**Kick-off memo: half-round drop-leaf table**

Customers in small flats and cottages want one table for two jobs: a half-round side table against the wall on weekdays, and a round table for two to four people when guests come. We have nothing that does both. I want a half-round drop-leaf table in plain country style, with a warm-coloured top and a light base.

**Size and weight**
- Open: a round top between 850 and 1,100 mm across.
- Folded: at most 600 mm deep.
- Height 700 to 750 mm, for ordinary dining chairs.
- At most 16 kg, so that one person can shift it.
- Folded, the leaf side stands flat to a wall with a skirting board 20 mm thick and 120 mm high.

**Use**
- One person opens and closes it, without tools or loose parts. Lifting the leaf at its rim takes at most 25 N.
- The joint across the open top is at most 2 mm wide.
- It carries 250 N in the middle of the fixed half, and 180 N anywhere on the raised leaf up to 50 mm from the rim, without tipping.
- A 100 N knock at the foot of any leg, towards or away from the wall, must not drop the leaf or break anything.
- It stands steady on a flat floor, open and folded.
- It lives in heated rooms, dry in winter and damp in late summer. Nothing may split or jam over the year.

**Business**
- 100 tables a year, in batches.
- Works cost at most 300 euros. That leaves no money for dedicated tooling.

We are a general joinery: saws, planers, lathes, presses, a CNC router, steam bending, veneering, a spray room and an upholstery bench. Our suppliers cover hardwoods, softwoods, sheet materials, glass, turned and welded metalwork, and the usual furniture hardware.

# The design

**What the loads come to**

1. **The raised leaf sets the hard case.** I make it 465 mm deep and about 4 kg with its fittings. With 180 N placed 50 mm inside the rim, a support 304 mm from the hinge pins carries (180 × 415 + 39 × 197) / 304 = 271 N. The hinges then hold the leaf's inner edge down with 271 − 180 − 39 = 52 N.

**Three fixed feet and one that moves**

2. **The fixed base is a triangle.** Two corner legs stand 50 mm behind the joint and 810 mm apart, and a crown leg stands under the middle of the curve. Three legs find their own level. A rectangular frame needs a fourth fixed leg, and under a half-round none of its legs can stand as far back as the crown leg.

3. **The leaf gets its own leg, pulled straight out on the centreline.**
   - Pull-out arms without a leg fail at once. The open table's weight acts less than 30 mm behind the front feet's edge, so under 10 N near the rim tips it.
   - A gate leg that parks at mid-span lands some 330 mm off the centreline. The far side of the leaf then tips at under 100 N.
   - A gate pivoted at mid-span lands right. But the wide crosspiece that I want on its head would point into the apron when parked.

4. **The leg travels 330 mm.** The worst load lies about 178 mm outside the line between the support foot and a corner foot, and the table's 135 N acts about 281 mm inside it: 135 × 281 / 178 = 213 N. Play in the slide brings this to an estimated 205 N. With 250 mm of travel it would be about 150 N, too little.

**Getting 330 mm out of a shallow triangle**

5. **The slide has two stages of 165 mm.** There is 382 mm between the long apron's front and the crown leg. One 380 mm rail drawn out 330 mm keeps 50 mm of bearing. At a friction of 0.4 it locks when pulled more than 50 / (2 × 0.4) = 63 mm below its axis, and the finger hollows are 81 mm below. So a 24 × 67 mm rail runs in a 42 × 85 mm box sleeve, and the sleeve runs in windows in the long apron and a guide rail behind it. Each stage keeps 215 mm of bearing and locks only at 269 mm.

6. **Rail and sleeve are both waxed beech, so they swell together.** Side play is 0.8 mm in the sleeve. The pine windows give 1 mm both ways. If the sleeve grows 0.85% in the damp season (0.72 mm in height) and the window 0.47 mm, 0.75 mm is left.

7. **One 12 mm peg through the sleeve serves both stages.** Going out, the end of the rail's slot meets it, and it meets the long apron. Going home, it meets the guide rail, and the leg meets the sleeve's end. Hide glue holds it, so that warmth frees it for repair.

**Locking the leaf without a latch**

8. **A beech bearer caps the leg, and notches in two battens under the leaf drop over it.** The catches are 3.5 mm high. The user lifts the leaf 1.5° past level, draws out the leg and lowers the leaf. The battens also keep the leaf flat. If all 271 N comes on one batten, the bearer sees 271 × 50 / 720 = 19 MPa beside the leg, against a bending strength of about 100 MPa for beech.

9. **The foot stands on a PTFE glide throughout its travel.** The floor, not the slide's play, sets its height.

**The joint in the top**

10. **Two square edges meet over three backflap hinges.** A rule joint hides the hinges but needs matched cutters, against the cost aim. The gap is 1.4 mm level, and the edges stop the leaf 3.1° past level. They are eased by only 0.2 mm, and the corners at their ends aren't rounded: the rim's 2 mm easing would open the joint to 5.4 mm at the surface, and 3 mm corners would open it to 7.4 mm at its ends. Hanging, the leaf clears the parked leg by 6.7 mm and rests on a rubber buffer.

**Weight, money and wood that moves**

11. **Pine for panels, legs, aprons and guide rail.** They hold about 24 litres of wood. Oak, some 0.2 kg a litre heavier, would bring the table to nearly 19 kg. Pine also serves the cost aim. Beech goes only where parts rub or are small and loaded.

12. **Both panels are 20 mm thick with the grain along the joint.** Screws reach up to 15 mm in and their pilots leave 4 mm of cover. The fixed half is screwed fast to the long apron, near the hinges. Further back, four buttons allow about 4 mm each way. The battens have one round hole and three slots each.

**Making 100 a year**

- Top and leaf: three boards glued up, flattened, then routed and drilled as one panel; joint edges and corners only broken with fine paper; stained.
- Legs: planed squares, mortised and tapered on the router; painted. Mortises keep the cutter's round ends, and tenons are rounded to match.
- Aprons: planed 20 mm board, 115 mm deep, routed; painted. The long apron's window leaves 16 mm above and 13 mm below.
- Guide rail: mitred on the saw, then routed; left unpainted, because the sleeve rubs in it.
- Draw rail and sleeve halves: planed, routed and bored beech. The two halves are identical.
- Bearer, battens and buttons: small beech pieces, routed and drilled.
- Bought: hinges, wood screws, dowels, buffer and glide, all stock sizes.

**Assembly**

1. Glue the diagonal aprons to the crown leg and then to the corner legs.
2. Drop in the long apron and the guide rail from above, and drive the twelve 6 mm pegs. Paint the base, but not the guide rail or the long apron's window.
3. Glue the sleeve halves together. Fit the glide, draw rail, two 8 mm pegs and bearer to the support leg.
4. Slide in the sleeve, then the leg with its rail, and set the stop peg.
5. Hinge the two panels face down. Add battens and buffer to the leaf.
6. Set the base on the top and drive the apron screws. Then slip the buttons into their grooves and drive their screws.

**Check against the brief**

- Open top: met, 961 × 980 mm.
- Folded depth: met, 522 mm.
- Height: met, 720 mm.
- Mass: met, 13.8 kg.
- Skirting: met. The leaf ends 228 mm above the floor, and at skirting height the nearest leg is over 30 mm behind its face.
- One person, no tools or loose parts: met. Lifting takes 39 × 197 / 465 = 17 N.
- Joint: met as made, at 1.4 mm between the edges and 1.4 + 2 × 0.2 = 1.8 mm at the very surface. It must still be measured in a dry winter, when both edges shrink back towards their hinge screws. At the window's 0.55% that adds up to 2 × 17 × 0.0055 = 0.2 mm, the whole margin; past 2 mm, the hinges must be set closer.
- 250 N on the fixed half: met. The load stands between the feet, above the guide rail. Its bending, 250 × 427 / 4 = 27 N·m, puts about 1 MPa into the strips round the window, and local bending adds two or three, where even C16 softwood is rated at 16.
- 180 N on the leaf: met for tipping, at an estimated 205 N. Strength is to be tested.
- 100 N knock: to be tested. The support leg sees about 13 MPa at its lower peg hole, and the notches trap its head.
- Steady on the floor: to be tested, open and folded.
- Seasons: sleeve, buttons and battens have room; to be tested over a year. At the same 0.55%, the far buttons need 318 × 0.0055 = 1.7 mm of their 4, and the far batten screws 240 × 0.0055 = 1.3 mm of their 2.5.
- Cost: not costed; it must be worked out against the 300 euros before release. Pine, stock hardware, a butt joint and no special tooling serve it.

**Weak spots**

- Pressed on the very rim, the open leaf tips the table at about 160 N. The brief's 180 N ends 50 mm inside the rim.
- Folded, the table tips towards its leaf at an estimated 9°, so that side belongs against the wall.
- The unloaded support foot can roll about 16 mm to each side until the leaf presses the bearer level.
- A leaf dropped from level hits the parked leg hard. It must be lowered by hand, and the table's instructions, not yet written, must say so.
- The joint's fine edges and corners dent sooner than the rounded rim.
- Pulled at the foot instead of the hollows, the slide locks.
- The deep sleeve costs knee room: 585 mm under the aprons, or 135 mm above a 450 mm seat. That is tight and stays open: try it with dining chairs; the brief's 750 mm allows legs 30 mm longer.
- The long apron's tenons are glued but not pegged, and its screws sit in deep counterbores.

**To do next**

Try the rim load, a push at the top when folded, and a dropped leaf. Where the table tips too easily, ask the buyer about ballast by the crown leg; the brief leaves 2.2 kg. If the leaf does damage, fit a softer buffer.

design.py (build123d, millimetres) builds the pieces and their assembly, and ends with product, the parts list, where each made piece names the folder of its shop programs. Its other words: bodies: what moves as one, the first standing still; joins: how the copies of a body hold; joints: a tree, each at 0 in the pose drawn; after: joints that move first; holds_by: the pair that keeps a setting, or hand, or load; stops: copies that meet at the end of a range; order: each copy with the way it comes from, and how far; show: about six seconds of the product at work; carries: the load of its use; yearly: how many are made in a year; spec: the ratings, loads, sizes and flows of such a product.

FILE: design.py
"""Half-round drop-leaf table: a pine top on a painted triangular base, with a leg that draws out under the leaf."""
from math import atan, degrees, sqrt

from build123d import *


# Top and leaf. Their joint runs along y at x = 0; the fixed half lies at +x.
HEIGHT, RADIUS, BOARD = 720, 490, 20
TOP_DEPTH, LEAF_DEPTH = 495, 465
STRIPS = 3  # square boards along y are edge-glued into a blank for each half, which is then flattened and routed as one
GAP = 1.4  # between the halves when the leaf is level
EASE, FINE = 2, 0.2  # radius of the eased edges, and the finer bevel along the joint, which keeps it under 2 wide
UNDER = HEIGHT - BOARD

# Backflap hinges 50 x 80, for countersunk wood screws of 4
HINGE_Y = (-290, 0, 290)
HINGE_L, KNUCKLE = 50, 12
HINGE_W, FLAP, PIN, KNUCKLES = 80, 3, 6, 5
FLAP_HOLES = ((18, -19), (34, -10), (34, 10), (18, 19))  # from the pin and along it
PIVOT = (-GAP / 2, 0, UNDER - KNUCKLE / 2)
DROP = (KNUCKLE + GAP) / 2  # the leaf hangs so far below and in front of the top
LIFT = 90 + 2 * degrees(atan(GAP / (KNUCKLE + 2 * (BOARD - FINE))))  # here the two edges meet
RAISED = 91.5  # here the bearer passes under the battens' catches, well short of that stop

# Screws and dowels
SCREW, HEAD, PILOT, HARD_PILOT, CLEAR = 4, 8, 2.6, 2.8, 4.5
HINGE_SCREW, BUTTON_SCREW, BATTEN_SCREW, APRON_SCREW = 18, 30, 35, 60
BITE, PILOT_DEPTH = 14, 16
DOWEL_D, DOWEL_L, PEG_D, PEG_L, STOP_D, STOP_L = 8, 40, 6, 25, 12, 60

# Legs. The fixed ones stand square to the diagonal aprons and taper on their inner faces.
LEG, FOOT, DRAW_LEG, DRAW_FOOT, TAPER = 46, 26, 40, 23, 400
LEG_Y = 405
FRAME_X = DRAW_LEG + BOARD / 2
CROWN_X = FRAME_X + LEG_Y

# Aprons and their joints
APRON_H, REVEAL = 115, 2
APRON_Z = UNDER - APRON_H / 2
APRON_OUT = (LEG - BOARD) / 2 - REVEAL  # a diagonal apron's middle, from its legs' middles
FLAT = LEG / sqrt(2) - BOARD / 2  # the long apron's seat, from the corner leg's middle
LONG_L, DIAGONAL_L = 2 * (LEG_Y - FLAT), LEG_Y * sqrt(2) - LEG
TENON, SLIP_TENON = (8, 90, 24), (8, 100, 20)  # thick, high, long
SLIP_UP = (APRON_H - SLIP_TENON[1]) / 2  # the slip tenon is flush with the apron's top
FIT, GLUE_ROOM = 0.2, 1
MORTISE_R = 3.5  # tenons are rounded to fill their routed mortises
PEG_IN, PEG_Z, PROUD = 10, (-22, 22), 1  # pegs stand proud by their chamfer

# Two-stage slide of waxed beech: the draw rail runs in a box sleeve, and the sleeve in the windows of the
# long apron and the guide rail. Each stage keeps more than half its length in its guide
STAGE, RAIL_L, RAIL_Z = 165, 380, 641
TRAVEL = 2 * STAGE
RAIL_W, RAIL_H, SLEEVE_W, SLEEVE_H, SLEEVE_R = 24, 67, 42, 85, 4
BORE_PLAY, WINDOW_PLAY = 0.8, 1  # side play in the sleeve, and play both ways in the windows, so that the slide runs unfitted and in a damp season
FLOAT = 0.6  # play up and down in the sleeve, which swells with the rail
BORE_W, BORE_H = RAIL_W + BORE_PLAY, RAIL_H + FLOAT
WINDOW_W, WINDOW_H = SLEEVE_W + WINDOW_PLAY, SLEEVE_H + WINDOW_PLAY

# One peg through the sleeve and a slot in the rail stops both stages. It goes in after painting, with hide glue,
# so that it can be warmed and tapped out to free them
STOP_X = FRAME_X + BOARD / 2 + STOP_D / 2 + STAGE
SLOT_W = STOP_D + 2
SLOT_L = STAGE + SLOT_W
SLOT_X = STOP_X + STAGE + (STOP_D - SLOT_L) / 2

# Guide rail, housed and pegged in the diagonal aprons
GUIDE_X, HOUSING, GUIDE_PEG = STOP_X + STOP_D / 2, 6, 14
GUIDE_HALF = CROWN_X + (APRON_OUT - BOARD / 2) * sqrt(2) - GUIDE_X
HOUSING_AT = (GUIDE_X - FRAME_X - GUIDE_HALF) / sqrt(2)  # along the diagonal apron
HOUSING_W = BOARD * sqrt(2)

# Head of the draw leg: the rail is bridled right through it, and the bearer caps the joint
BEARER_L, BEARER_W, LAP = 180, 30, 8
BEARER_X = DRAW_LEG - BEARER_W / 2
SEAT = 22  # batten thickness, which lets the bearer pass under the middle hinge
DRAW_LEG_H = UNDER - SEAT - BOARD + LAP
BRIDLE_W, BRIDLE_Z = 18, RAIL_Z - RAIL_H / 2
BRIDLE_H = DRAW_LEG_H - BRIDLE_Z
RAIL_PEGS = ((13, 14), (26, 44))  # from the tenon's shoulder, and above its lower edge
BEARER_PILOT = BUTTON_SCREW - BOARD + LAP + GLUE_ROOM
GRIP_L, GRIP_W, GRIP_R, GRIP_DEPTH, GRIP_Z = 50, 18, 7, 4, 560  # finger hollows, close under the slide

# Nail-on glide 16 x 4, sunk in the draw leg's foot: the leg stands on the floor all through its travel
GLIDE_D, GLIDE_H, NAIL_D, NAIL_L, FOOT_CLEAR = 16, 4, 2, 14, 1
NAIL_HOLE = NAIL_D - 0.1

# The leaf's battens, which drop over the bearer
SEAT_X = TRAVEL - BEARER_X - GAP
BATTEN_Y, BATTEN_W, BATTEN_X = (-70, 70), 28, (22, 420)
TOE, CAM = 4, 26  # with this slope a leaf that is let go early pushes the leg home
CATCH, RAMP, LAND, NOTCH, LEAD_IN = 3.5, 35, 12, BEARER_W + 6, 20
BATTEN_HOLE, BATTEN_SLOTS, SLOT_TRAVEL = 145, (72, 220, 385), 5

# Stick-on rubber foot 20 x 8 as a buffer: the hanging leaf rests plumb on it against the draw leg
BUFFER_D, BUFFER_TIP, BUFFER_H, BUFFER_X = 20, 16.8, 8, 150
RECESS_D, RECESS = BUFFER_D + 2 * FIT, BUFFER_H - DROP

# Buttons and screws that hold the top
BUTTON_AT = (-110, 185)  # along the diagonal apron
BUTTON_L, BUTTON_W, BUTTON_T = 40, 26, BUTTON_SCREW - BITE
TONGUE_L, TONGUE_T, BUTTON_GAP = 10, 7, 3
HEEL, PULL = 10, 1  # a button bears on heel and tongue only, so its screw pulls the top down
GROOVE_L, GROOVE_W = 44, 8
GROOVE_Z = APRON_H / 2 - BUTTON_T + TONGUE_T - GROOVE_W / 2
APRON_SCREW_Y = (-340, -120, 120, 340)
HEAD_DEPTH = APRON_H + BITE - APRON_SCREW
COUNTERBORE, COUNTERBORE_DEPTH, DRILL_POINT = 10, HEAD_DEPTH - 0.5, 118

LEFT, RIGHT = 1, -1
FROM_X = (Align.MIN, Align.CENTER, Align.CENTER)
FROM_Z = (Align.CENTER, Align.CENTER, Align.MIN)


def diagonal_place(hand):
    return Location((FRAME_X + LEG_Y / 2, hand * LEG_Y / 2, APRON_Z), -45 * hand) * Pos(0, hand * APRON_OUT)


def button_places():
    inward = BOARD / 2 + BUTTON_GAP + BUTTON_L / 2
    return [diagonal_place(hand) * Location((at, -hand * inward, APRON_H / 2), 90 * hand) * Rot(X=180)
            for hand in (LEFT, RIGHT) for at in BUTTON_AT]


def guide_peg_places(hand):
    """On a diagonal apron."""
    return [Location((HOUSING_AT + GUIDE_PEG, hand * (BOARD - PEG_L) / 2, z), (90, 0, 0)) for z in PEG_Z]


GUIDE_PLACE = Location((GUIDE_X, 0, APRON_Z), -90)
GUIDE_PEGS = [(GUIDE_PLACE.inverse() * diagonal_place(hand) * place, hand) for hand in (LEFT, RIGHT) for place in guide_peg_places(hand)]
HINGE_PILOTS = [(x - GAP / 2, at + y) for at in HINGE_Y for x, y in FLAP_HOLES]
BATTEN_PILOTS = [(x, y) for y in BATTEN_Y for x in (BATTEN_HOLE, *BATTEN_SLOTS)]
LEAF_PILOTS = HINGE_PILOTS + BATTEN_PILOTS
TOP_PILOTS = HINGE_PILOTS + [(FRAME_X, y) for y in APRON_SCREW_Y] + [(p.position.X, p.position.Y) for p in button_places()]


def panel(depth, pilots):
    """One half of the top; its underside lies on z = 0."""
    above, below = 2 * BOARD - FINE, FINE - BOARD
    with BuildPart() as half:
        with Locations((depth - RADIUS, 0)):
            Cylinder(RADIUS, BOARD, align=FROM_Z)
        fillet(half.edges().filter_by(GeomType.CIRCLE), EASE)
        with BuildSketch(Plane.XZ):  # cuts the joint square and bevels its edges
            Polygon((0, FINE), (0, BOARD - FINE), (BOARD, above), (-3 * RADIUS, above),
                    (-3 * RADIUS, below), (BOARD, below), align=None)
        extrude(amount=2 * RADIUS, both=True, mode=Mode.SUBTRACT)
        with Locations(*pilots):
            Cylinder(PILOT / 2, PILOT_DEPTH, align=FROM_Z, mode=Mode.SUBTRACT)
    return half.part


def make_top():
    return panel(TOP_DEPTH, TOP_PILOTS)


def make_leaf():
    with BuildPart() as leaf:
        add(panel(LEAF_DEPTH, LEAF_PILOTS))
        with Locations((BUFFER_X, 0)):
            Cylinder(RECESS_D / 2, RECESS, align=FROM_Z, mode=Mode.SUBTRACT)
    return leaf.part


def tenon(thick, high, long):
    """Stands out along +x from its shoulder."""
    with BuildPart() as tongue:
        with BuildSketch(Plane.YZ):
            RectangleRounded(thick - FIT, high - FIT, MORTISE_R)
        extrude(amount=long)
    return tongue.part


def mortise(thick, high, long):
    """The room for that tenon."""
    with BuildPart() as room:
        with BuildSketch(Plane.YZ):
            RectangleRounded(thick, high, MORTISE_R)
        extrude(amount=long + GLUE_ROOM)
    return room.part


def tapered_leg(head, foot, height, foot_out):
    with BuildPart() as leg:
        with BuildSketch(), Locations((foot_out, foot_out)):
            RectangleRounded(foot, foot, EASE)
        with BuildSketch(Plane.XY.offset(TAPER)) as square:
            RectangleRounded(head, head, EASE)
        loft(ruled=True)
        extrude(square.sketch, height - TAPER)
    return leg.part


def apron_seat(hand):
    """Where a diagonal apron's shoulder lies on a fixed leg, whose outer arris is at +x, +y."""
    return Rot(Z=45 + 45 * hand) * Pos(-LEG / 2, -hand * APRON_OUT, APRON_Z)


def peg_places(hand):
    return [apron_seat(hand) * Location((PEG_IN, hand * (APRON_OUT - (LEG - PEG_L) / 2), z), (90, 0, 0)) for z in PEG_Z]


def rail_peg_places():
    return [Location((DRAW_LEG - x, 0, BRIDLE_Z + z), (90, 0, 0)) for x, z in RAIL_PEGS]


def fixed_leg(*hands):
    with BuildPart() as leg:
        add(tapered_leg(LEG, FOOT, UNDER, (LEG - FOOT) / 2))
        for hand in hands:
            add(apron_seat(hand) * mortise(*TENON), mode=Mode.SUBTRACT)
            with Locations(*peg_places(hand)):
                Cylinder(PEG_D / 2, PEG_L, mode=Mode.SUBTRACT)
    return leg.part


def make_crown_leg():
    return fixed_leg(LEFT, RIGHT)


def make_corner_leg(hand):
    thick, high, long = SLIP_TENON
    seat = Rot(Z=45) * Pos(-FLAT, 0, UNDER)
    with BuildPart() as leg:
        add(fixed_leg(hand))
        with Locations(seat * Pos(-BOARD / 2, 0)):  # flat on the inner arris
            Box(BOARD, LEG, 2 * APRON_H, mode=Mode.SUBTRACT)
        add(seat * mortise(thick, 2 * high, long), mode=Mode.SUBTRACT)  # open above: the long apron drops in
    return leg.part


def make_draw_leg():
    with BuildPart() as leg:
        add(tapered_leg(DRAW_LEG, DRAW_FOOT, DRAW_LEG_H, 0))
        split(bisect_by=Plane.XY.offset(FOOT_CLEAR))
        Cylinder((GLIDE_D + FIT) / 2, GLIDE_H, align=FROM_Z, mode=Mode.SUBTRACT)  # seat for the glide
        Cylinder(NAIL_HOLE / 2, GLIDE_H + NAIL_L + GLUE_ROOM, align=FROM_Z, mode=Mode.SUBTRACT)
        with Locations((0, 0, BRIDLE_Z)):  # pegged bridle
            Box(DRAW_LEG, BRIDLE_W, BRIDLE_H, align=FROM_Z, mode=Mode.SUBTRACT)
        with Locations(*[Pos(X=-DRAW_LEG / 2) * place for place in rail_peg_places()]):
            Cylinder(DOWEL_D / 2, DRAW_LEG, mode=Mode.SUBTRACT)
        with BuildSketch(Plane.XZ.offset(DRAW_LEG / 2), Plane.XZ.offset(-DRAW_LEG / 2)), Locations((0, GRIP_Z)):
            RectangleRounded(GRIP_W, GRIP_L, GRIP_R)
        extrude(amount=GRIP_DEPTH, both=True, mode=Mode.SUBTRACT)
    return leg.part


def apron_board(length, joint, up=0):
    """An apron along x with a tenon at each end."""
    with BuildPart() as apron:
        Box(length, BOARD, APRON_H)
        fillet(apron.edges().filter_by(Axis.X).group_by(Axis.Z)[0], EASE)
        with Locations((0, 0, up)), PolarLocations(length / 2, 2):
            add(tenon(*joint))
    return apron.part


def window():
    """The opening along y in which the sleeve runs."""
    with BuildPart() as room:
        with BuildSketch(Plane.XZ), Locations((0, RAIL_Z - APRON_Z)):
            RectangleRounded(WINDOW_W, WINDOW_H, SLEEVE_R)
        extrude(amount=BOARD, both=True)
    return room.part


def make_long_apron():
    with BuildPart() as apron:
        add(apron_board(LONG_L, SLIP_TENON, SLIP_UP))
        add(window(), mode=Mode.SUBTRACT)
        # counterbored screws hold the top fast beside the hinges
        for depth, across, angle in ((COUNTERBORE_DEPTH, COUNTERBORE, DRILL_POINT), (HEAD_DEPTH, HEAD, 90)):
            with Locations(*[Location((at, 0, depth - APRON_H / 2), (180, 0, 0)) for at in APRON_SCREW_Y]):
                CounterSinkHole(CLEAR / 2, across / 2, counter_sink_angle=angle)
    return apron.part


def make_diagonal_apron(hand):
    inside, floor = -hand * BOARD / 2, hand * (HOUSING - BOARD / 2)
    with BuildPart() as apron:
        add(apron_board(DIAGONAL_L, TENON))
        with Locations(*[(0, 0, z) for z in PEG_Z]), PolarLocations(DIAGONAL_L / 2 + PEG_IN, 2):
            Cylinder(PEG_D / 2, BOARD, rotation=(90, 0, 0), mode=Mode.SUBTRACT)
        with BuildSketch(Plane.XZ.offset(-inside)), Locations(*[(at, GROOVE_Z) for at in BUTTON_AT]):
            RectangleRounded(GROOVE_L, GROOVE_W, MORTISE_R)
        extrude(amount=TONGUE_L, both=True, mode=Mode.SUBTRACT)
        with BuildSketch(), Locations((HOUSING_AT, 0)):  # housing for the guide rail
            Polygon((0, inside), (HOUSING_W, inside), (HOUSING_W - HOUSING, floor), (0, floor), align=None)
        extrude(amount=APRON_H / 2, both=True, mode=Mode.SUBTRACT)
        with Locations(*guide_peg_places(hand)):
            Cylinder(PEG_D / 2, PEG_L, mode=Mode.SUBTRACT)
    return apron.part


def make_guide_rail():
    half, tip = GUIDE_HALF - FIT / 2, HOUSING / sqrt(2)
    end = [(half, 0), (half + tip, tip), (half + 2 * tip - BOARD, BOARD)]
    with BuildPart() as rail:
        with BuildSketch():
            Polygon(*end, *[(-x, y) for x, y in reversed(end)], align=None)
        extrude(amount=APRON_H / 2, both=True)
        add(window(), mode=Mode.SUBTRACT)
        with Locations(*[place for place, _ in GUIDE_PEGS]):
            Cylinder(PEG_D / 2, PEG_L, mode=Mode.SUBTRACT)
    return rail.part


def make_sleeve_half():  # a channel; two are glued lip to lip on y = 0
    with BuildPart() as half:
        with BuildSketch(Plane.YZ):
            RectangleRounded(SLEEVE_W, SLEEVE_H, SLEEVE_R)
            Rectangle(BORE_W, BORE_H, mode=Mode.SUBTRACT)
        extrude(amount=RAIL_L)
        split(bisect_by=Plane.XZ)
        with Locations((STOP_X - DRAW_LEG, 0)):
            Cylinder(STOP_D / 2, SLEEVE_W, rotation=(90, 0, 0), mode=Mode.SUBTRACT)
    return half.part


def make_draw_rail():
    with BuildPart() as rail:
        with BuildSketch(Plane.YZ):
            RectangleRounded(RAIL_W, RAIL_H, EASE)
        extrude(amount=RAIL_L)
        with Locations((-DRAW_LEG / 2, 0, -RAIL_H / 2)):
            Box(DRAW_LEG, BRIDLE_W - FIT, BRIDLE_H, align=FROM_Z)
        with Locations(*[Pos(-DRAW_LEG, 0, -RAIL_Z) * place for place in rail_peg_places()]):
            Cylinder(DOWEL_D / 2, RAIL_W, mode=Mode.SUBTRACT)
        with Locations((-BEARER_W / 2, 0, DRAW_LEG_H - RAIL_Z - BEARER_PILOT)):
            Cylinder(HARD_PILOT / 2, BEARER_PILOT, align=FROM_Z, mode=Mode.SUBTRACT)
        with BuildSketch(Plane.XZ), Locations((SLOT_X - DRAW_LEG, 0)):
            SlotOverall(SLOT_L, SLOT_W)
        extrude(amount=RAIL_W, both=True, mode=Mode.SUBTRACT)
    return rail.part


def make_bearer():
    with BuildPart() as bearer:
        Box(BEARER_L, BEARER_W, BOARD, align=FROM_Z)
        fillet(bearer.edges().filter_by(Axis.X).group_by(Axis.Z)[-1], EASE)
        Box(DRAW_LEG + FIT, BEARER_W, LAP, align=FROM_Z, mode=Mode.SUBTRACT)
        with Locations((0, 0, BOARD)):
            CounterSinkHole(CLEAR / 2, HEAD / 2, counter_sink_angle=90)
    return bearer.part


def make_batten():  # keeps the leaf flat; its notch traps the bearer until the leaf is lifted
    (start, end), land = BATTEN_X, NOTCH / 2 + LAND
    with BuildPart() as batten:
        with BuildSketch(Plane.XZ):
            Polygon((start, 0), (end, 0), (end, SEAT - CATCH), (end - LEAD_IN, SEAT),
                    (start + CAM, SEAT), (start, TOE), align=None)
            with Locations((SEAT_X, SEAT)):
                Polygon((-land - RAMP, 0), (land + RAMP, 0), (land, CATCH), (-land, CATCH), align=None)
                Rectangle(NOTCH, CATCH, align=FROM_Z[1:], mode=Mode.SUBTRACT)
        extrude(amount=BATTEN_W / 2, both=True)
        with Locations((BATTEN_HOLE, 0, SEAT)):
            CounterSinkHole(CLEAR / 2, HEAD / 2, counter_sink_angle=90)
        for at in BATTEN_SLOTS:  # countersunk slots let the leaf swell and shrink
            with BuildSketch(), Locations((at, 0)):
                SlotCenterToCenter(SLOT_TRAVEL, CLEAR)
            extrude(amount=SEAT, mode=Mode.SUBTRACT)
            chamfer(batten.edges(Select.LAST).group_by(Axis.Z)[-1], (HEAD - CLEAR) / 2)
    return batten.part


def make_button():
    with BuildPart() as button:
        Box(BUTTON_L, BUTTON_W, BUTTON_T, align=FROM_Z)
        with Locations((HEEL, 0)):
            Box(BUTTON_L, BUTTON_W, PULL, align=FROM_Z, mode=Mode.SUBTRACT)
        with Locations((BUTTON_L / 2, 0, BUTTON_T - TONGUE_T / 2)):
            Box(TONGUE_L, BUTTON_W, TONGUE_T, align=FROM_X)
        with Locations((0, 0, BUTTON_T)):
            CounterSinkHole(CLEAR / 2, HEAD / 2, counter_sink_angle=90)
    return button.part


def hinge_flap(side, first):
    """A flap lying open on z = 0 toward side, with every other knuckle."""
    pitch, wide = HINGE_L / KNUCKLES, (HINGE_W - KNUCKLE) / 2 - FIT
    with BuildPart() as flap:
        with Locations((side * (HINGE_W - wide) / 2, 0)):
            Box(wide, HINGE_L, FLAP, align=FROM_Z)
        with Locations(*[(0, (k + 0.5) * pitch - HINGE_L / 2) for k in range(first, KNUCKLES, 2)]):
            with Locations((side * KNUCKLE / 2, 0)):
                Box(KNUCKLE, pitch - first * FIT, FLAP, align=FROM_Z)
            with Locations((0, 0, KNUCKLE / 2)):
                Cylinder(KNUCKLE / 2, pitch - first * FIT, rotation=(90, 0, 0))
        with Locations(*[(side * x, y, FLAP) for x, y in FLAP_HOLES]):
            CounterSinkHole(CLEAR / 2, HEAD / 2, counter_sink_angle=90)
    return flap.part


def make_fixed_flap():
    with BuildPart() as flap:
        add(hinge_flap(-1, 0))
        with Locations((0, 0, KNUCKLE / 2)):
            Cylinder(PIN / 2, HINGE_L + 2 * PROUD, rotation=(90, 0, 0))
    return flap.part


def make_moving_flap():
    with BuildPart() as flap:
        add(hinge_flap(1, 1))
        with Locations((0, 0, KNUCKLE / 2)):
            Cylinder((PIN + FIT / 2) / 2, HINGE_L, rotation=(90, 0, 0), mode=Mode.SUBTRACT)
    return flap.part


def make_screw(length):
    with BuildPart() as screw:
        with BuildSketch(Plane.XZ):
            Polygon((0, 0), (0, -length), (SCREW / 2, 1.2 * SCREW - length), (SCREW / 2, (SCREW - HEAD) / 2), (HEAD / 2, 0), align=None)
        revolve(axis=Axis.Z)
    return screw.part


def make_dowel(diameter, length, bevel=1):
    with BuildPart() as dowel:
        Cylinder(diameter / 2, length)
        chamfer(dowel.edges().filter_by(GeomType.CIRCLE), bevel)
    return dowel.part


def make_buffer():
    with BuildPart() as buffer:
        with Locations((0, 0, -BUFFER_H / 2)):
            Cone(BUFFER_TIP / 2, BUFFER_D / 2, BUFFER_H)
    return buffer.part


def make_glide():
    with BuildPart() as glide:
        Cylinder(GLIDE_D / 2, GLIDE_H, align=FROM_Z)
        fillet(glide.edges().sort_by(Axis.Z)[0], FOOT_CLEAR)
        Cylinder(NAIL_D / 2, GLIDE_H + NAIL_L, align=FROM_Z)
    return glide.part

if __name__ == "__main__":
    top = Pos(Z=UNDER)
    fold = Pos(PIVOT) * Rot(Y=-90) * Pos(PIVOT).inverse()
    leaf = fold * Location((-GAP, 0, UNDER), 180)
    down = Rot(X=180)
    left, right, crown = Location((FRAME_X, LEG_Y, 0), 45), Location((FRAME_X, -LEG_Y, 0), -135), Location((CROWN_X, 0, 0), -45)
    pegged = ((crown, LEFT), (crown, RIGHT), (left, LEFT), (right, RIGHT))
    hinges = [Location((-GAP / 2, y, UNDER), (0, 180, 0)) for y in HINGE_Y]
    pegs = [(leg * place, hand) for leg, hand in pegged for place in peg_places(hand)]
    pegs += [(GUIDE_PLACE * place, -hand) for place, hand in GUIDE_PEGS]
    slide = Location((DRAW_LEG, 0, RAIL_Z))
    batten, button, fixed_flap, moving_flap = make_batten(), make_button(), make_fixed_flap(), make_moving_flap()
    sleeve_half, dowel, peg = make_sleeve_half(), make_dowel(DOWEL_D, DOWEL_L), make_dowel(PEG_D, PEG_L)
    hinge_screw, screw, batten_screw, apron_screw = map(make_screw, (HINGE_SCREW, BUTTON_SCREW, BATTEN_SCREW, APRON_SCREW))
    assembly = Compound(children=[
        top * make_top(),  # Top-1
        leaf * make_leaf(),  # Leaf-1
        left * make_corner_leg(LEFT),  # Left leg-1
        right * make_corner_leg(RIGHT),  # Right leg-1
        crown * make_crown_leg(),  # Crown leg-1
        Location((FRAME_X, 0, APRON_Z), 90) * make_long_apron(),  # Long apron-1
        diagonal_place(LEFT) * make_diagonal_apron(LEFT),  # Left apron-1
        diagonal_place(RIGHT) * make_diagonal_apron(RIGHT),  # Right apron-1
        GUIDE_PLACE * make_guide_rail(),  # Guide rail-1
        Location((DRAW_LEG / 2, 0, 0)) * make_draw_leg(),  # Draw leg-1
        slide * make_draw_rail(),  # Draw rail-1
        *[slide * Rot(X=turn) * sleeve_half for turn in (0, 180)],  # Sleeve half
        Location((BEARER_X, 0, DRAW_LEG_H - LAP), 90) * make_bearer(),  # Bearer-1
        *[leaf * Pos(0, y) * down * batten for y in BATTEN_Y],  # Batten
        *[place * button for place in button_places()],  # Button
        *[place * fixed_flap for place in hinges],  # Fixed flap
        *[fold * place * moving_flap for place in hinges],  # Moving flap
        *[place * Pos(Z=side * PROUD) * peg for place, side in pegs],  # Peg
        *[place * dowel for place in rail_peg_places()],  # Rail peg
        Location((STOP_X, 0, RAIL_Z), (90, 0, 0)) * make_dowel(STOP_D, STOP_L, 1.5),  # Stop peg-1
        leaf * Pos(BUFFER_X, 0, RECESS) * make_buffer(),  # Buffer-1
        Location((DRAW_LEG / 2, 0, 0)) * make_glide(),  # Glide-1
        *[half * Pos(x, y, -FLAP) * down * hinge_screw for half in (top, leaf) for x, y in HINGE_PILOTS],  # Hinge screw
        *[leaf * Pos(x, y, -SEAT) * down * batten_screw for x, y in BATTEN_PILOTS],  # Batten screw
        Location((BEARER_X, 0, UNDER - SEAT)) * screw,  # Bearer screw-1
        *[place * Pos(Z=BUTTON_T) * screw for place in button_places()],  # Button screw
        *[top * Pos(FRAME_X, y, BITE - APRON_SCREW) * down * apron_screw for y in APRON_SCREW_Y],  # Apron screw
    ])


def copies(name, first, last):
    return [f"{name}-{n}" for n in range(first, last + 1)]


def put(names, way, travel):
    return {"put": names, "from": list(Vector(way).normalized()), "travel": travel}


def made(material, finish, *names):
    return {name: {"folder": name.lower().replace(" ", "_"), "material": material, "finish": finish} for name in names}


STAIN, PAINT = "#b4672f stained pine", "#dedfcd paint"
HINGE = {"bought": f"backflap hinge {HINGE_L} x {HINGE_W} x {FLAP}, steel, {len(FLAP_HOLES)} screws a leaf",
         "material": "mild steel S235", "finish": "blackened steel"}
DOWEL = {"material": "beech", "finish": "beech"}
LIFTED = {"leaf": RAISED}

product = {
    "name": "Half-round drop-leaf table",
    "yearly": 100,
    "pieces": {
        **made("pine", STAIN, "Top", "Leaf"),
        **made("pine", PAINT, "Left leg", "Right leg", "Crown leg", "Draw leg", "Long apron", "Left apron", "Right apron"),
        **made("pine", "pine", "Guide rail"),
        **made("beech", PAINT, "Bearer"),
        **made("beech", "beech", "Draw rail", "Sleeve half", "Batten", "Button"),
        "Fixed flap": {**HINGE, "grams": 70}, "Moving flap": {**HINGE, "grams": 51},
        "Rail peg": {**DOWEL, "bought": f"wood dowel {DOWEL_D} x {DOWEL_L}, beech, plain", "finish": PAINT, "grams": 1.4},
        "Stop peg": {**DOWEL, "bought": f"wood dowel {STOP_D} x {STOP_L}, beech, plain", "grams": 4.8},
        "Peg": {**DOWEL, "bought": f"wood dowel {PEG_D} x {PEG_L}, beech, fluted", "finish": PAINT, "grams": 0.5},
        "Buffer": {"bought": f"FOOT {BUFFER_D}x{BUFFER_H}"},
        "Glide": {"bought": f"nail-on furniture glide {GLIDE_D} x {GLIDE_H}, PTFE", "material": "PTFE", "finish": "grey plastic", "grams": 2},
        "Hinge screw": {"bought": f"WOOD {SCREW}x{HINGE_SCREW}"},
        "Batten screw": {"bought": f"WOOD {SCREW}x{BATTEN_SCREW}"},
        "Bearer screw": {"bought": f"WOOD {SCREW}x{BUTTON_SCREW}"},
        "Button screw": {"bought": f"WOOD {SCREW}x{BUTTON_SCREW}"},
        "Apron screw": {"bought": f"WOOD {SCREW}x{APRON_SCREW}"},
    },
    "bodies": {
        "frame": ["Long apron-1"],
        "leaf": ["Leaf-1", *copies("Batten", 1, 2), *copies("Batten screw", 1, 8), *copies("Moving flap", 1, 3),
                 *copies("Hinge screw", 13, 24), "Buffer-1"],
        "sleeve": [*copies("Sleeve half", 1, 2), "Stop peg-1"],
        "draw leg": ["Draw leg-1", "Draw rail-1", "Bearer-1", "Bearer screw-1", *copies("Rail peg", 1, 2), "Glide-1"],
    },
    "joins": [[a, b, "glue"] for a, others in {
        "Leaf-1": ["Buffer-1"],
        "Crown leg-1": ["Left apron-1", "Right apron-1", *copies("Peg", 1, 4)],
        "Left leg-1": ["Left apron-1", "Long apron-1", *copies("Peg", 5, 6)],
        "Right leg-1": ["Right apron-1", "Long apron-1", *copies("Peg", 7, 8)],
        "Left apron-1": ["Guide rail-1", *copies("Peg", 3, 6), *copies("Peg", 9, 10)],
        "Right apron-1": ["Guide rail-1", *copies("Peg", 1, 2), *copies("Peg", 7, 8), *copies("Peg", 11, 12)],
        "Guide rail-1": copies("Peg", 9, 12),
        "Sleeve half-1": ["Sleeve half-2", "Stop peg-1"],
        "Sleeve half-2": ["Stop peg-1"],
        "Draw leg-1": ["Draw rail-1", "Bearer-1", *copies("Rail peg", 1, 2)],
        "Draw rail-1": ["Bearer-1", *copies("Rail peg", 1, 2)],
    }.items() for b in others] + [["Glide-1", "Draw leg-1", "press"]],
    "joints": [
        {"name": "leaf", "type": "hinge", "on": "frame", "moves": "leaf", "at": PIVOT, "axis": [0, 1, 0], "range": [0, LIFT],
         "holds_by": ["Batten-1", "Bearer-1"]},  # both battens, once the leg is out; a hand holds the leaf until then
        {"name": "sleeve", "type": "slide", "on": "frame", "moves": "sleeve", "at": [FRAME_X, 0, RAIL_Z], "axis": [-1, 0, 0],
         "range": [0, STAGE], "after": LIFTED},
        {"name": "draw", "type": "slide", "on": "sleeve", "moves": "draw leg", "at": [FRAME_X, 0, RAIL_Z], "axis": [-1, 0, 0],
         "range": [0, STAGE], "after": LIFTED},
    ],
    "stops": [
        {"joint": "leaf", "at": 0, "between": ["Buffer-1", "Draw leg-1"]},
        {"joint": "leaf", "at": LIFT, "between": ["Leaf-1", "Top-1"]},
        {"joint": "sleeve", "at": 0, "between": ["Stop peg-1", "Guide rail-1"]},
        {"joint": "sleeve", "at": STAGE, "between": ["Stop peg-1", "Long apron-1"]},
        {"joint": "draw", "at": 0, "between": ["Draw leg-1", "Sleeve half-1"]},
        {"joint": "draw", "at": STAGE, "between": ["Draw rail-1", "Stop peg-1"]},
    ],
    "order": [
        {"put": ["Crown leg-1"]},
        put(["Left apron-1"], (-1, 1, 0), 40), put(["Right apron-1"], (-1, -1, 0), 40),
        put(["Left leg-1"], (-1, 1, 0), 40), put(["Right leg-1"], (-1, -1, 0), 40),
        put(["Long apron-1"], (0, 0, 1), APRON_H + 10), put(["Guide rail-1"], (0, 0, 1), APRON_H + 10),
        put(copies("Peg", 3, 6) + copies("Peg", 9, 10), (1, 1, 0), 30),
        put(copies("Peg", 1, 2) + copies("Peg", 7, 8) + copies("Peg", 11, 12), (1, -1, 0), 30),
        {"group": "sleeve", "steps": [{"put": ["Sleeve half-1"]}, put(["Sleeve half-2"], (0, 1, 0), 30)]},
        put(["@sleeve"], (-1, 0, 0), RAIL_L + 30),
        {"group": "draw leg", "steps": [
            {"put": ["Draw leg-1"]}, put(["Glide-1"], (0, 0, -1), 30), put(["Draw rail-1"], (0, 0, 1), 70),
            put(copies("Rail peg", 1, 2), (0, -1, 0), 50), put(["Bearer-1"], (0, 0, 1), 30), put(["Bearer screw-1"], (0, 0, 1), 40)]},
        put(["@draw leg"], (-1, 0, 0), RAIL_L + 30), put(["Stop peg-1"], (0, -1, 0), STOP_L),
        {"group": "top", "steps": [
            {"put": ["Top-1"]},
            *[put([f"Fixed flap-{n}", f"Moving flap-{n}"], (0, 0, -1), 30) for n in (1, 2, 3)],
            put(copies("Hinge screw", 1, 12), (0, 0, -1), 60),
            {"group": "leaf", "steps": [
                {"put": ["Leaf-1"]}, put(["Buffer-1"], (1, 0, 0), 20),
                put(copies("Batten", 1, 2), (1, 0, 0), 30), put(copies("Batten screw", 1, 8), (1, 0, 0), 40)]},
            put(["@leaf"], (-1, 0, 0), 40), put(copies("Hinge screw", 13, 24), (1, 0, 0), 30)]},
        {"put": ["@top"], "path": [[0, 0, 2], [-TOP_DEPTH - 20, 0, 0]]},
        put(copies("Apron screw", 1, 4), (0, 0, -1), 130),
        put(copies("Button", 1, 2), (-1, -1, 0), 12), put(copies("Button", 3, 4), (-1, 1, 0), 12),
        put(copies("Button screw", 1, 4), (0, 0, -1), 130),
    ],
    "show": [
        {"move": LIFTED, "seconds": 2.5}, {"move": {"sleeve": STAGE, "draw": STAGE}, "seconds": 2.5}, {"move": {"leaf": 90}, "seconds": 1},
    ],
    "carries": [{"on": ["Top-1"], "newtons": 300}, {"on": ["Leaf-1"], "newtons": 200}],  # the leaf when raised, up to 50 from its rim
    "spec": {"size": [522, 980, 720], "grams": 13800,
             "loads": [{"joint": "sleeve", "newtons": 200}, {"joint": "draw", "newtons": 200}, {"joint": "leaf", "newtons": 100}]},
}
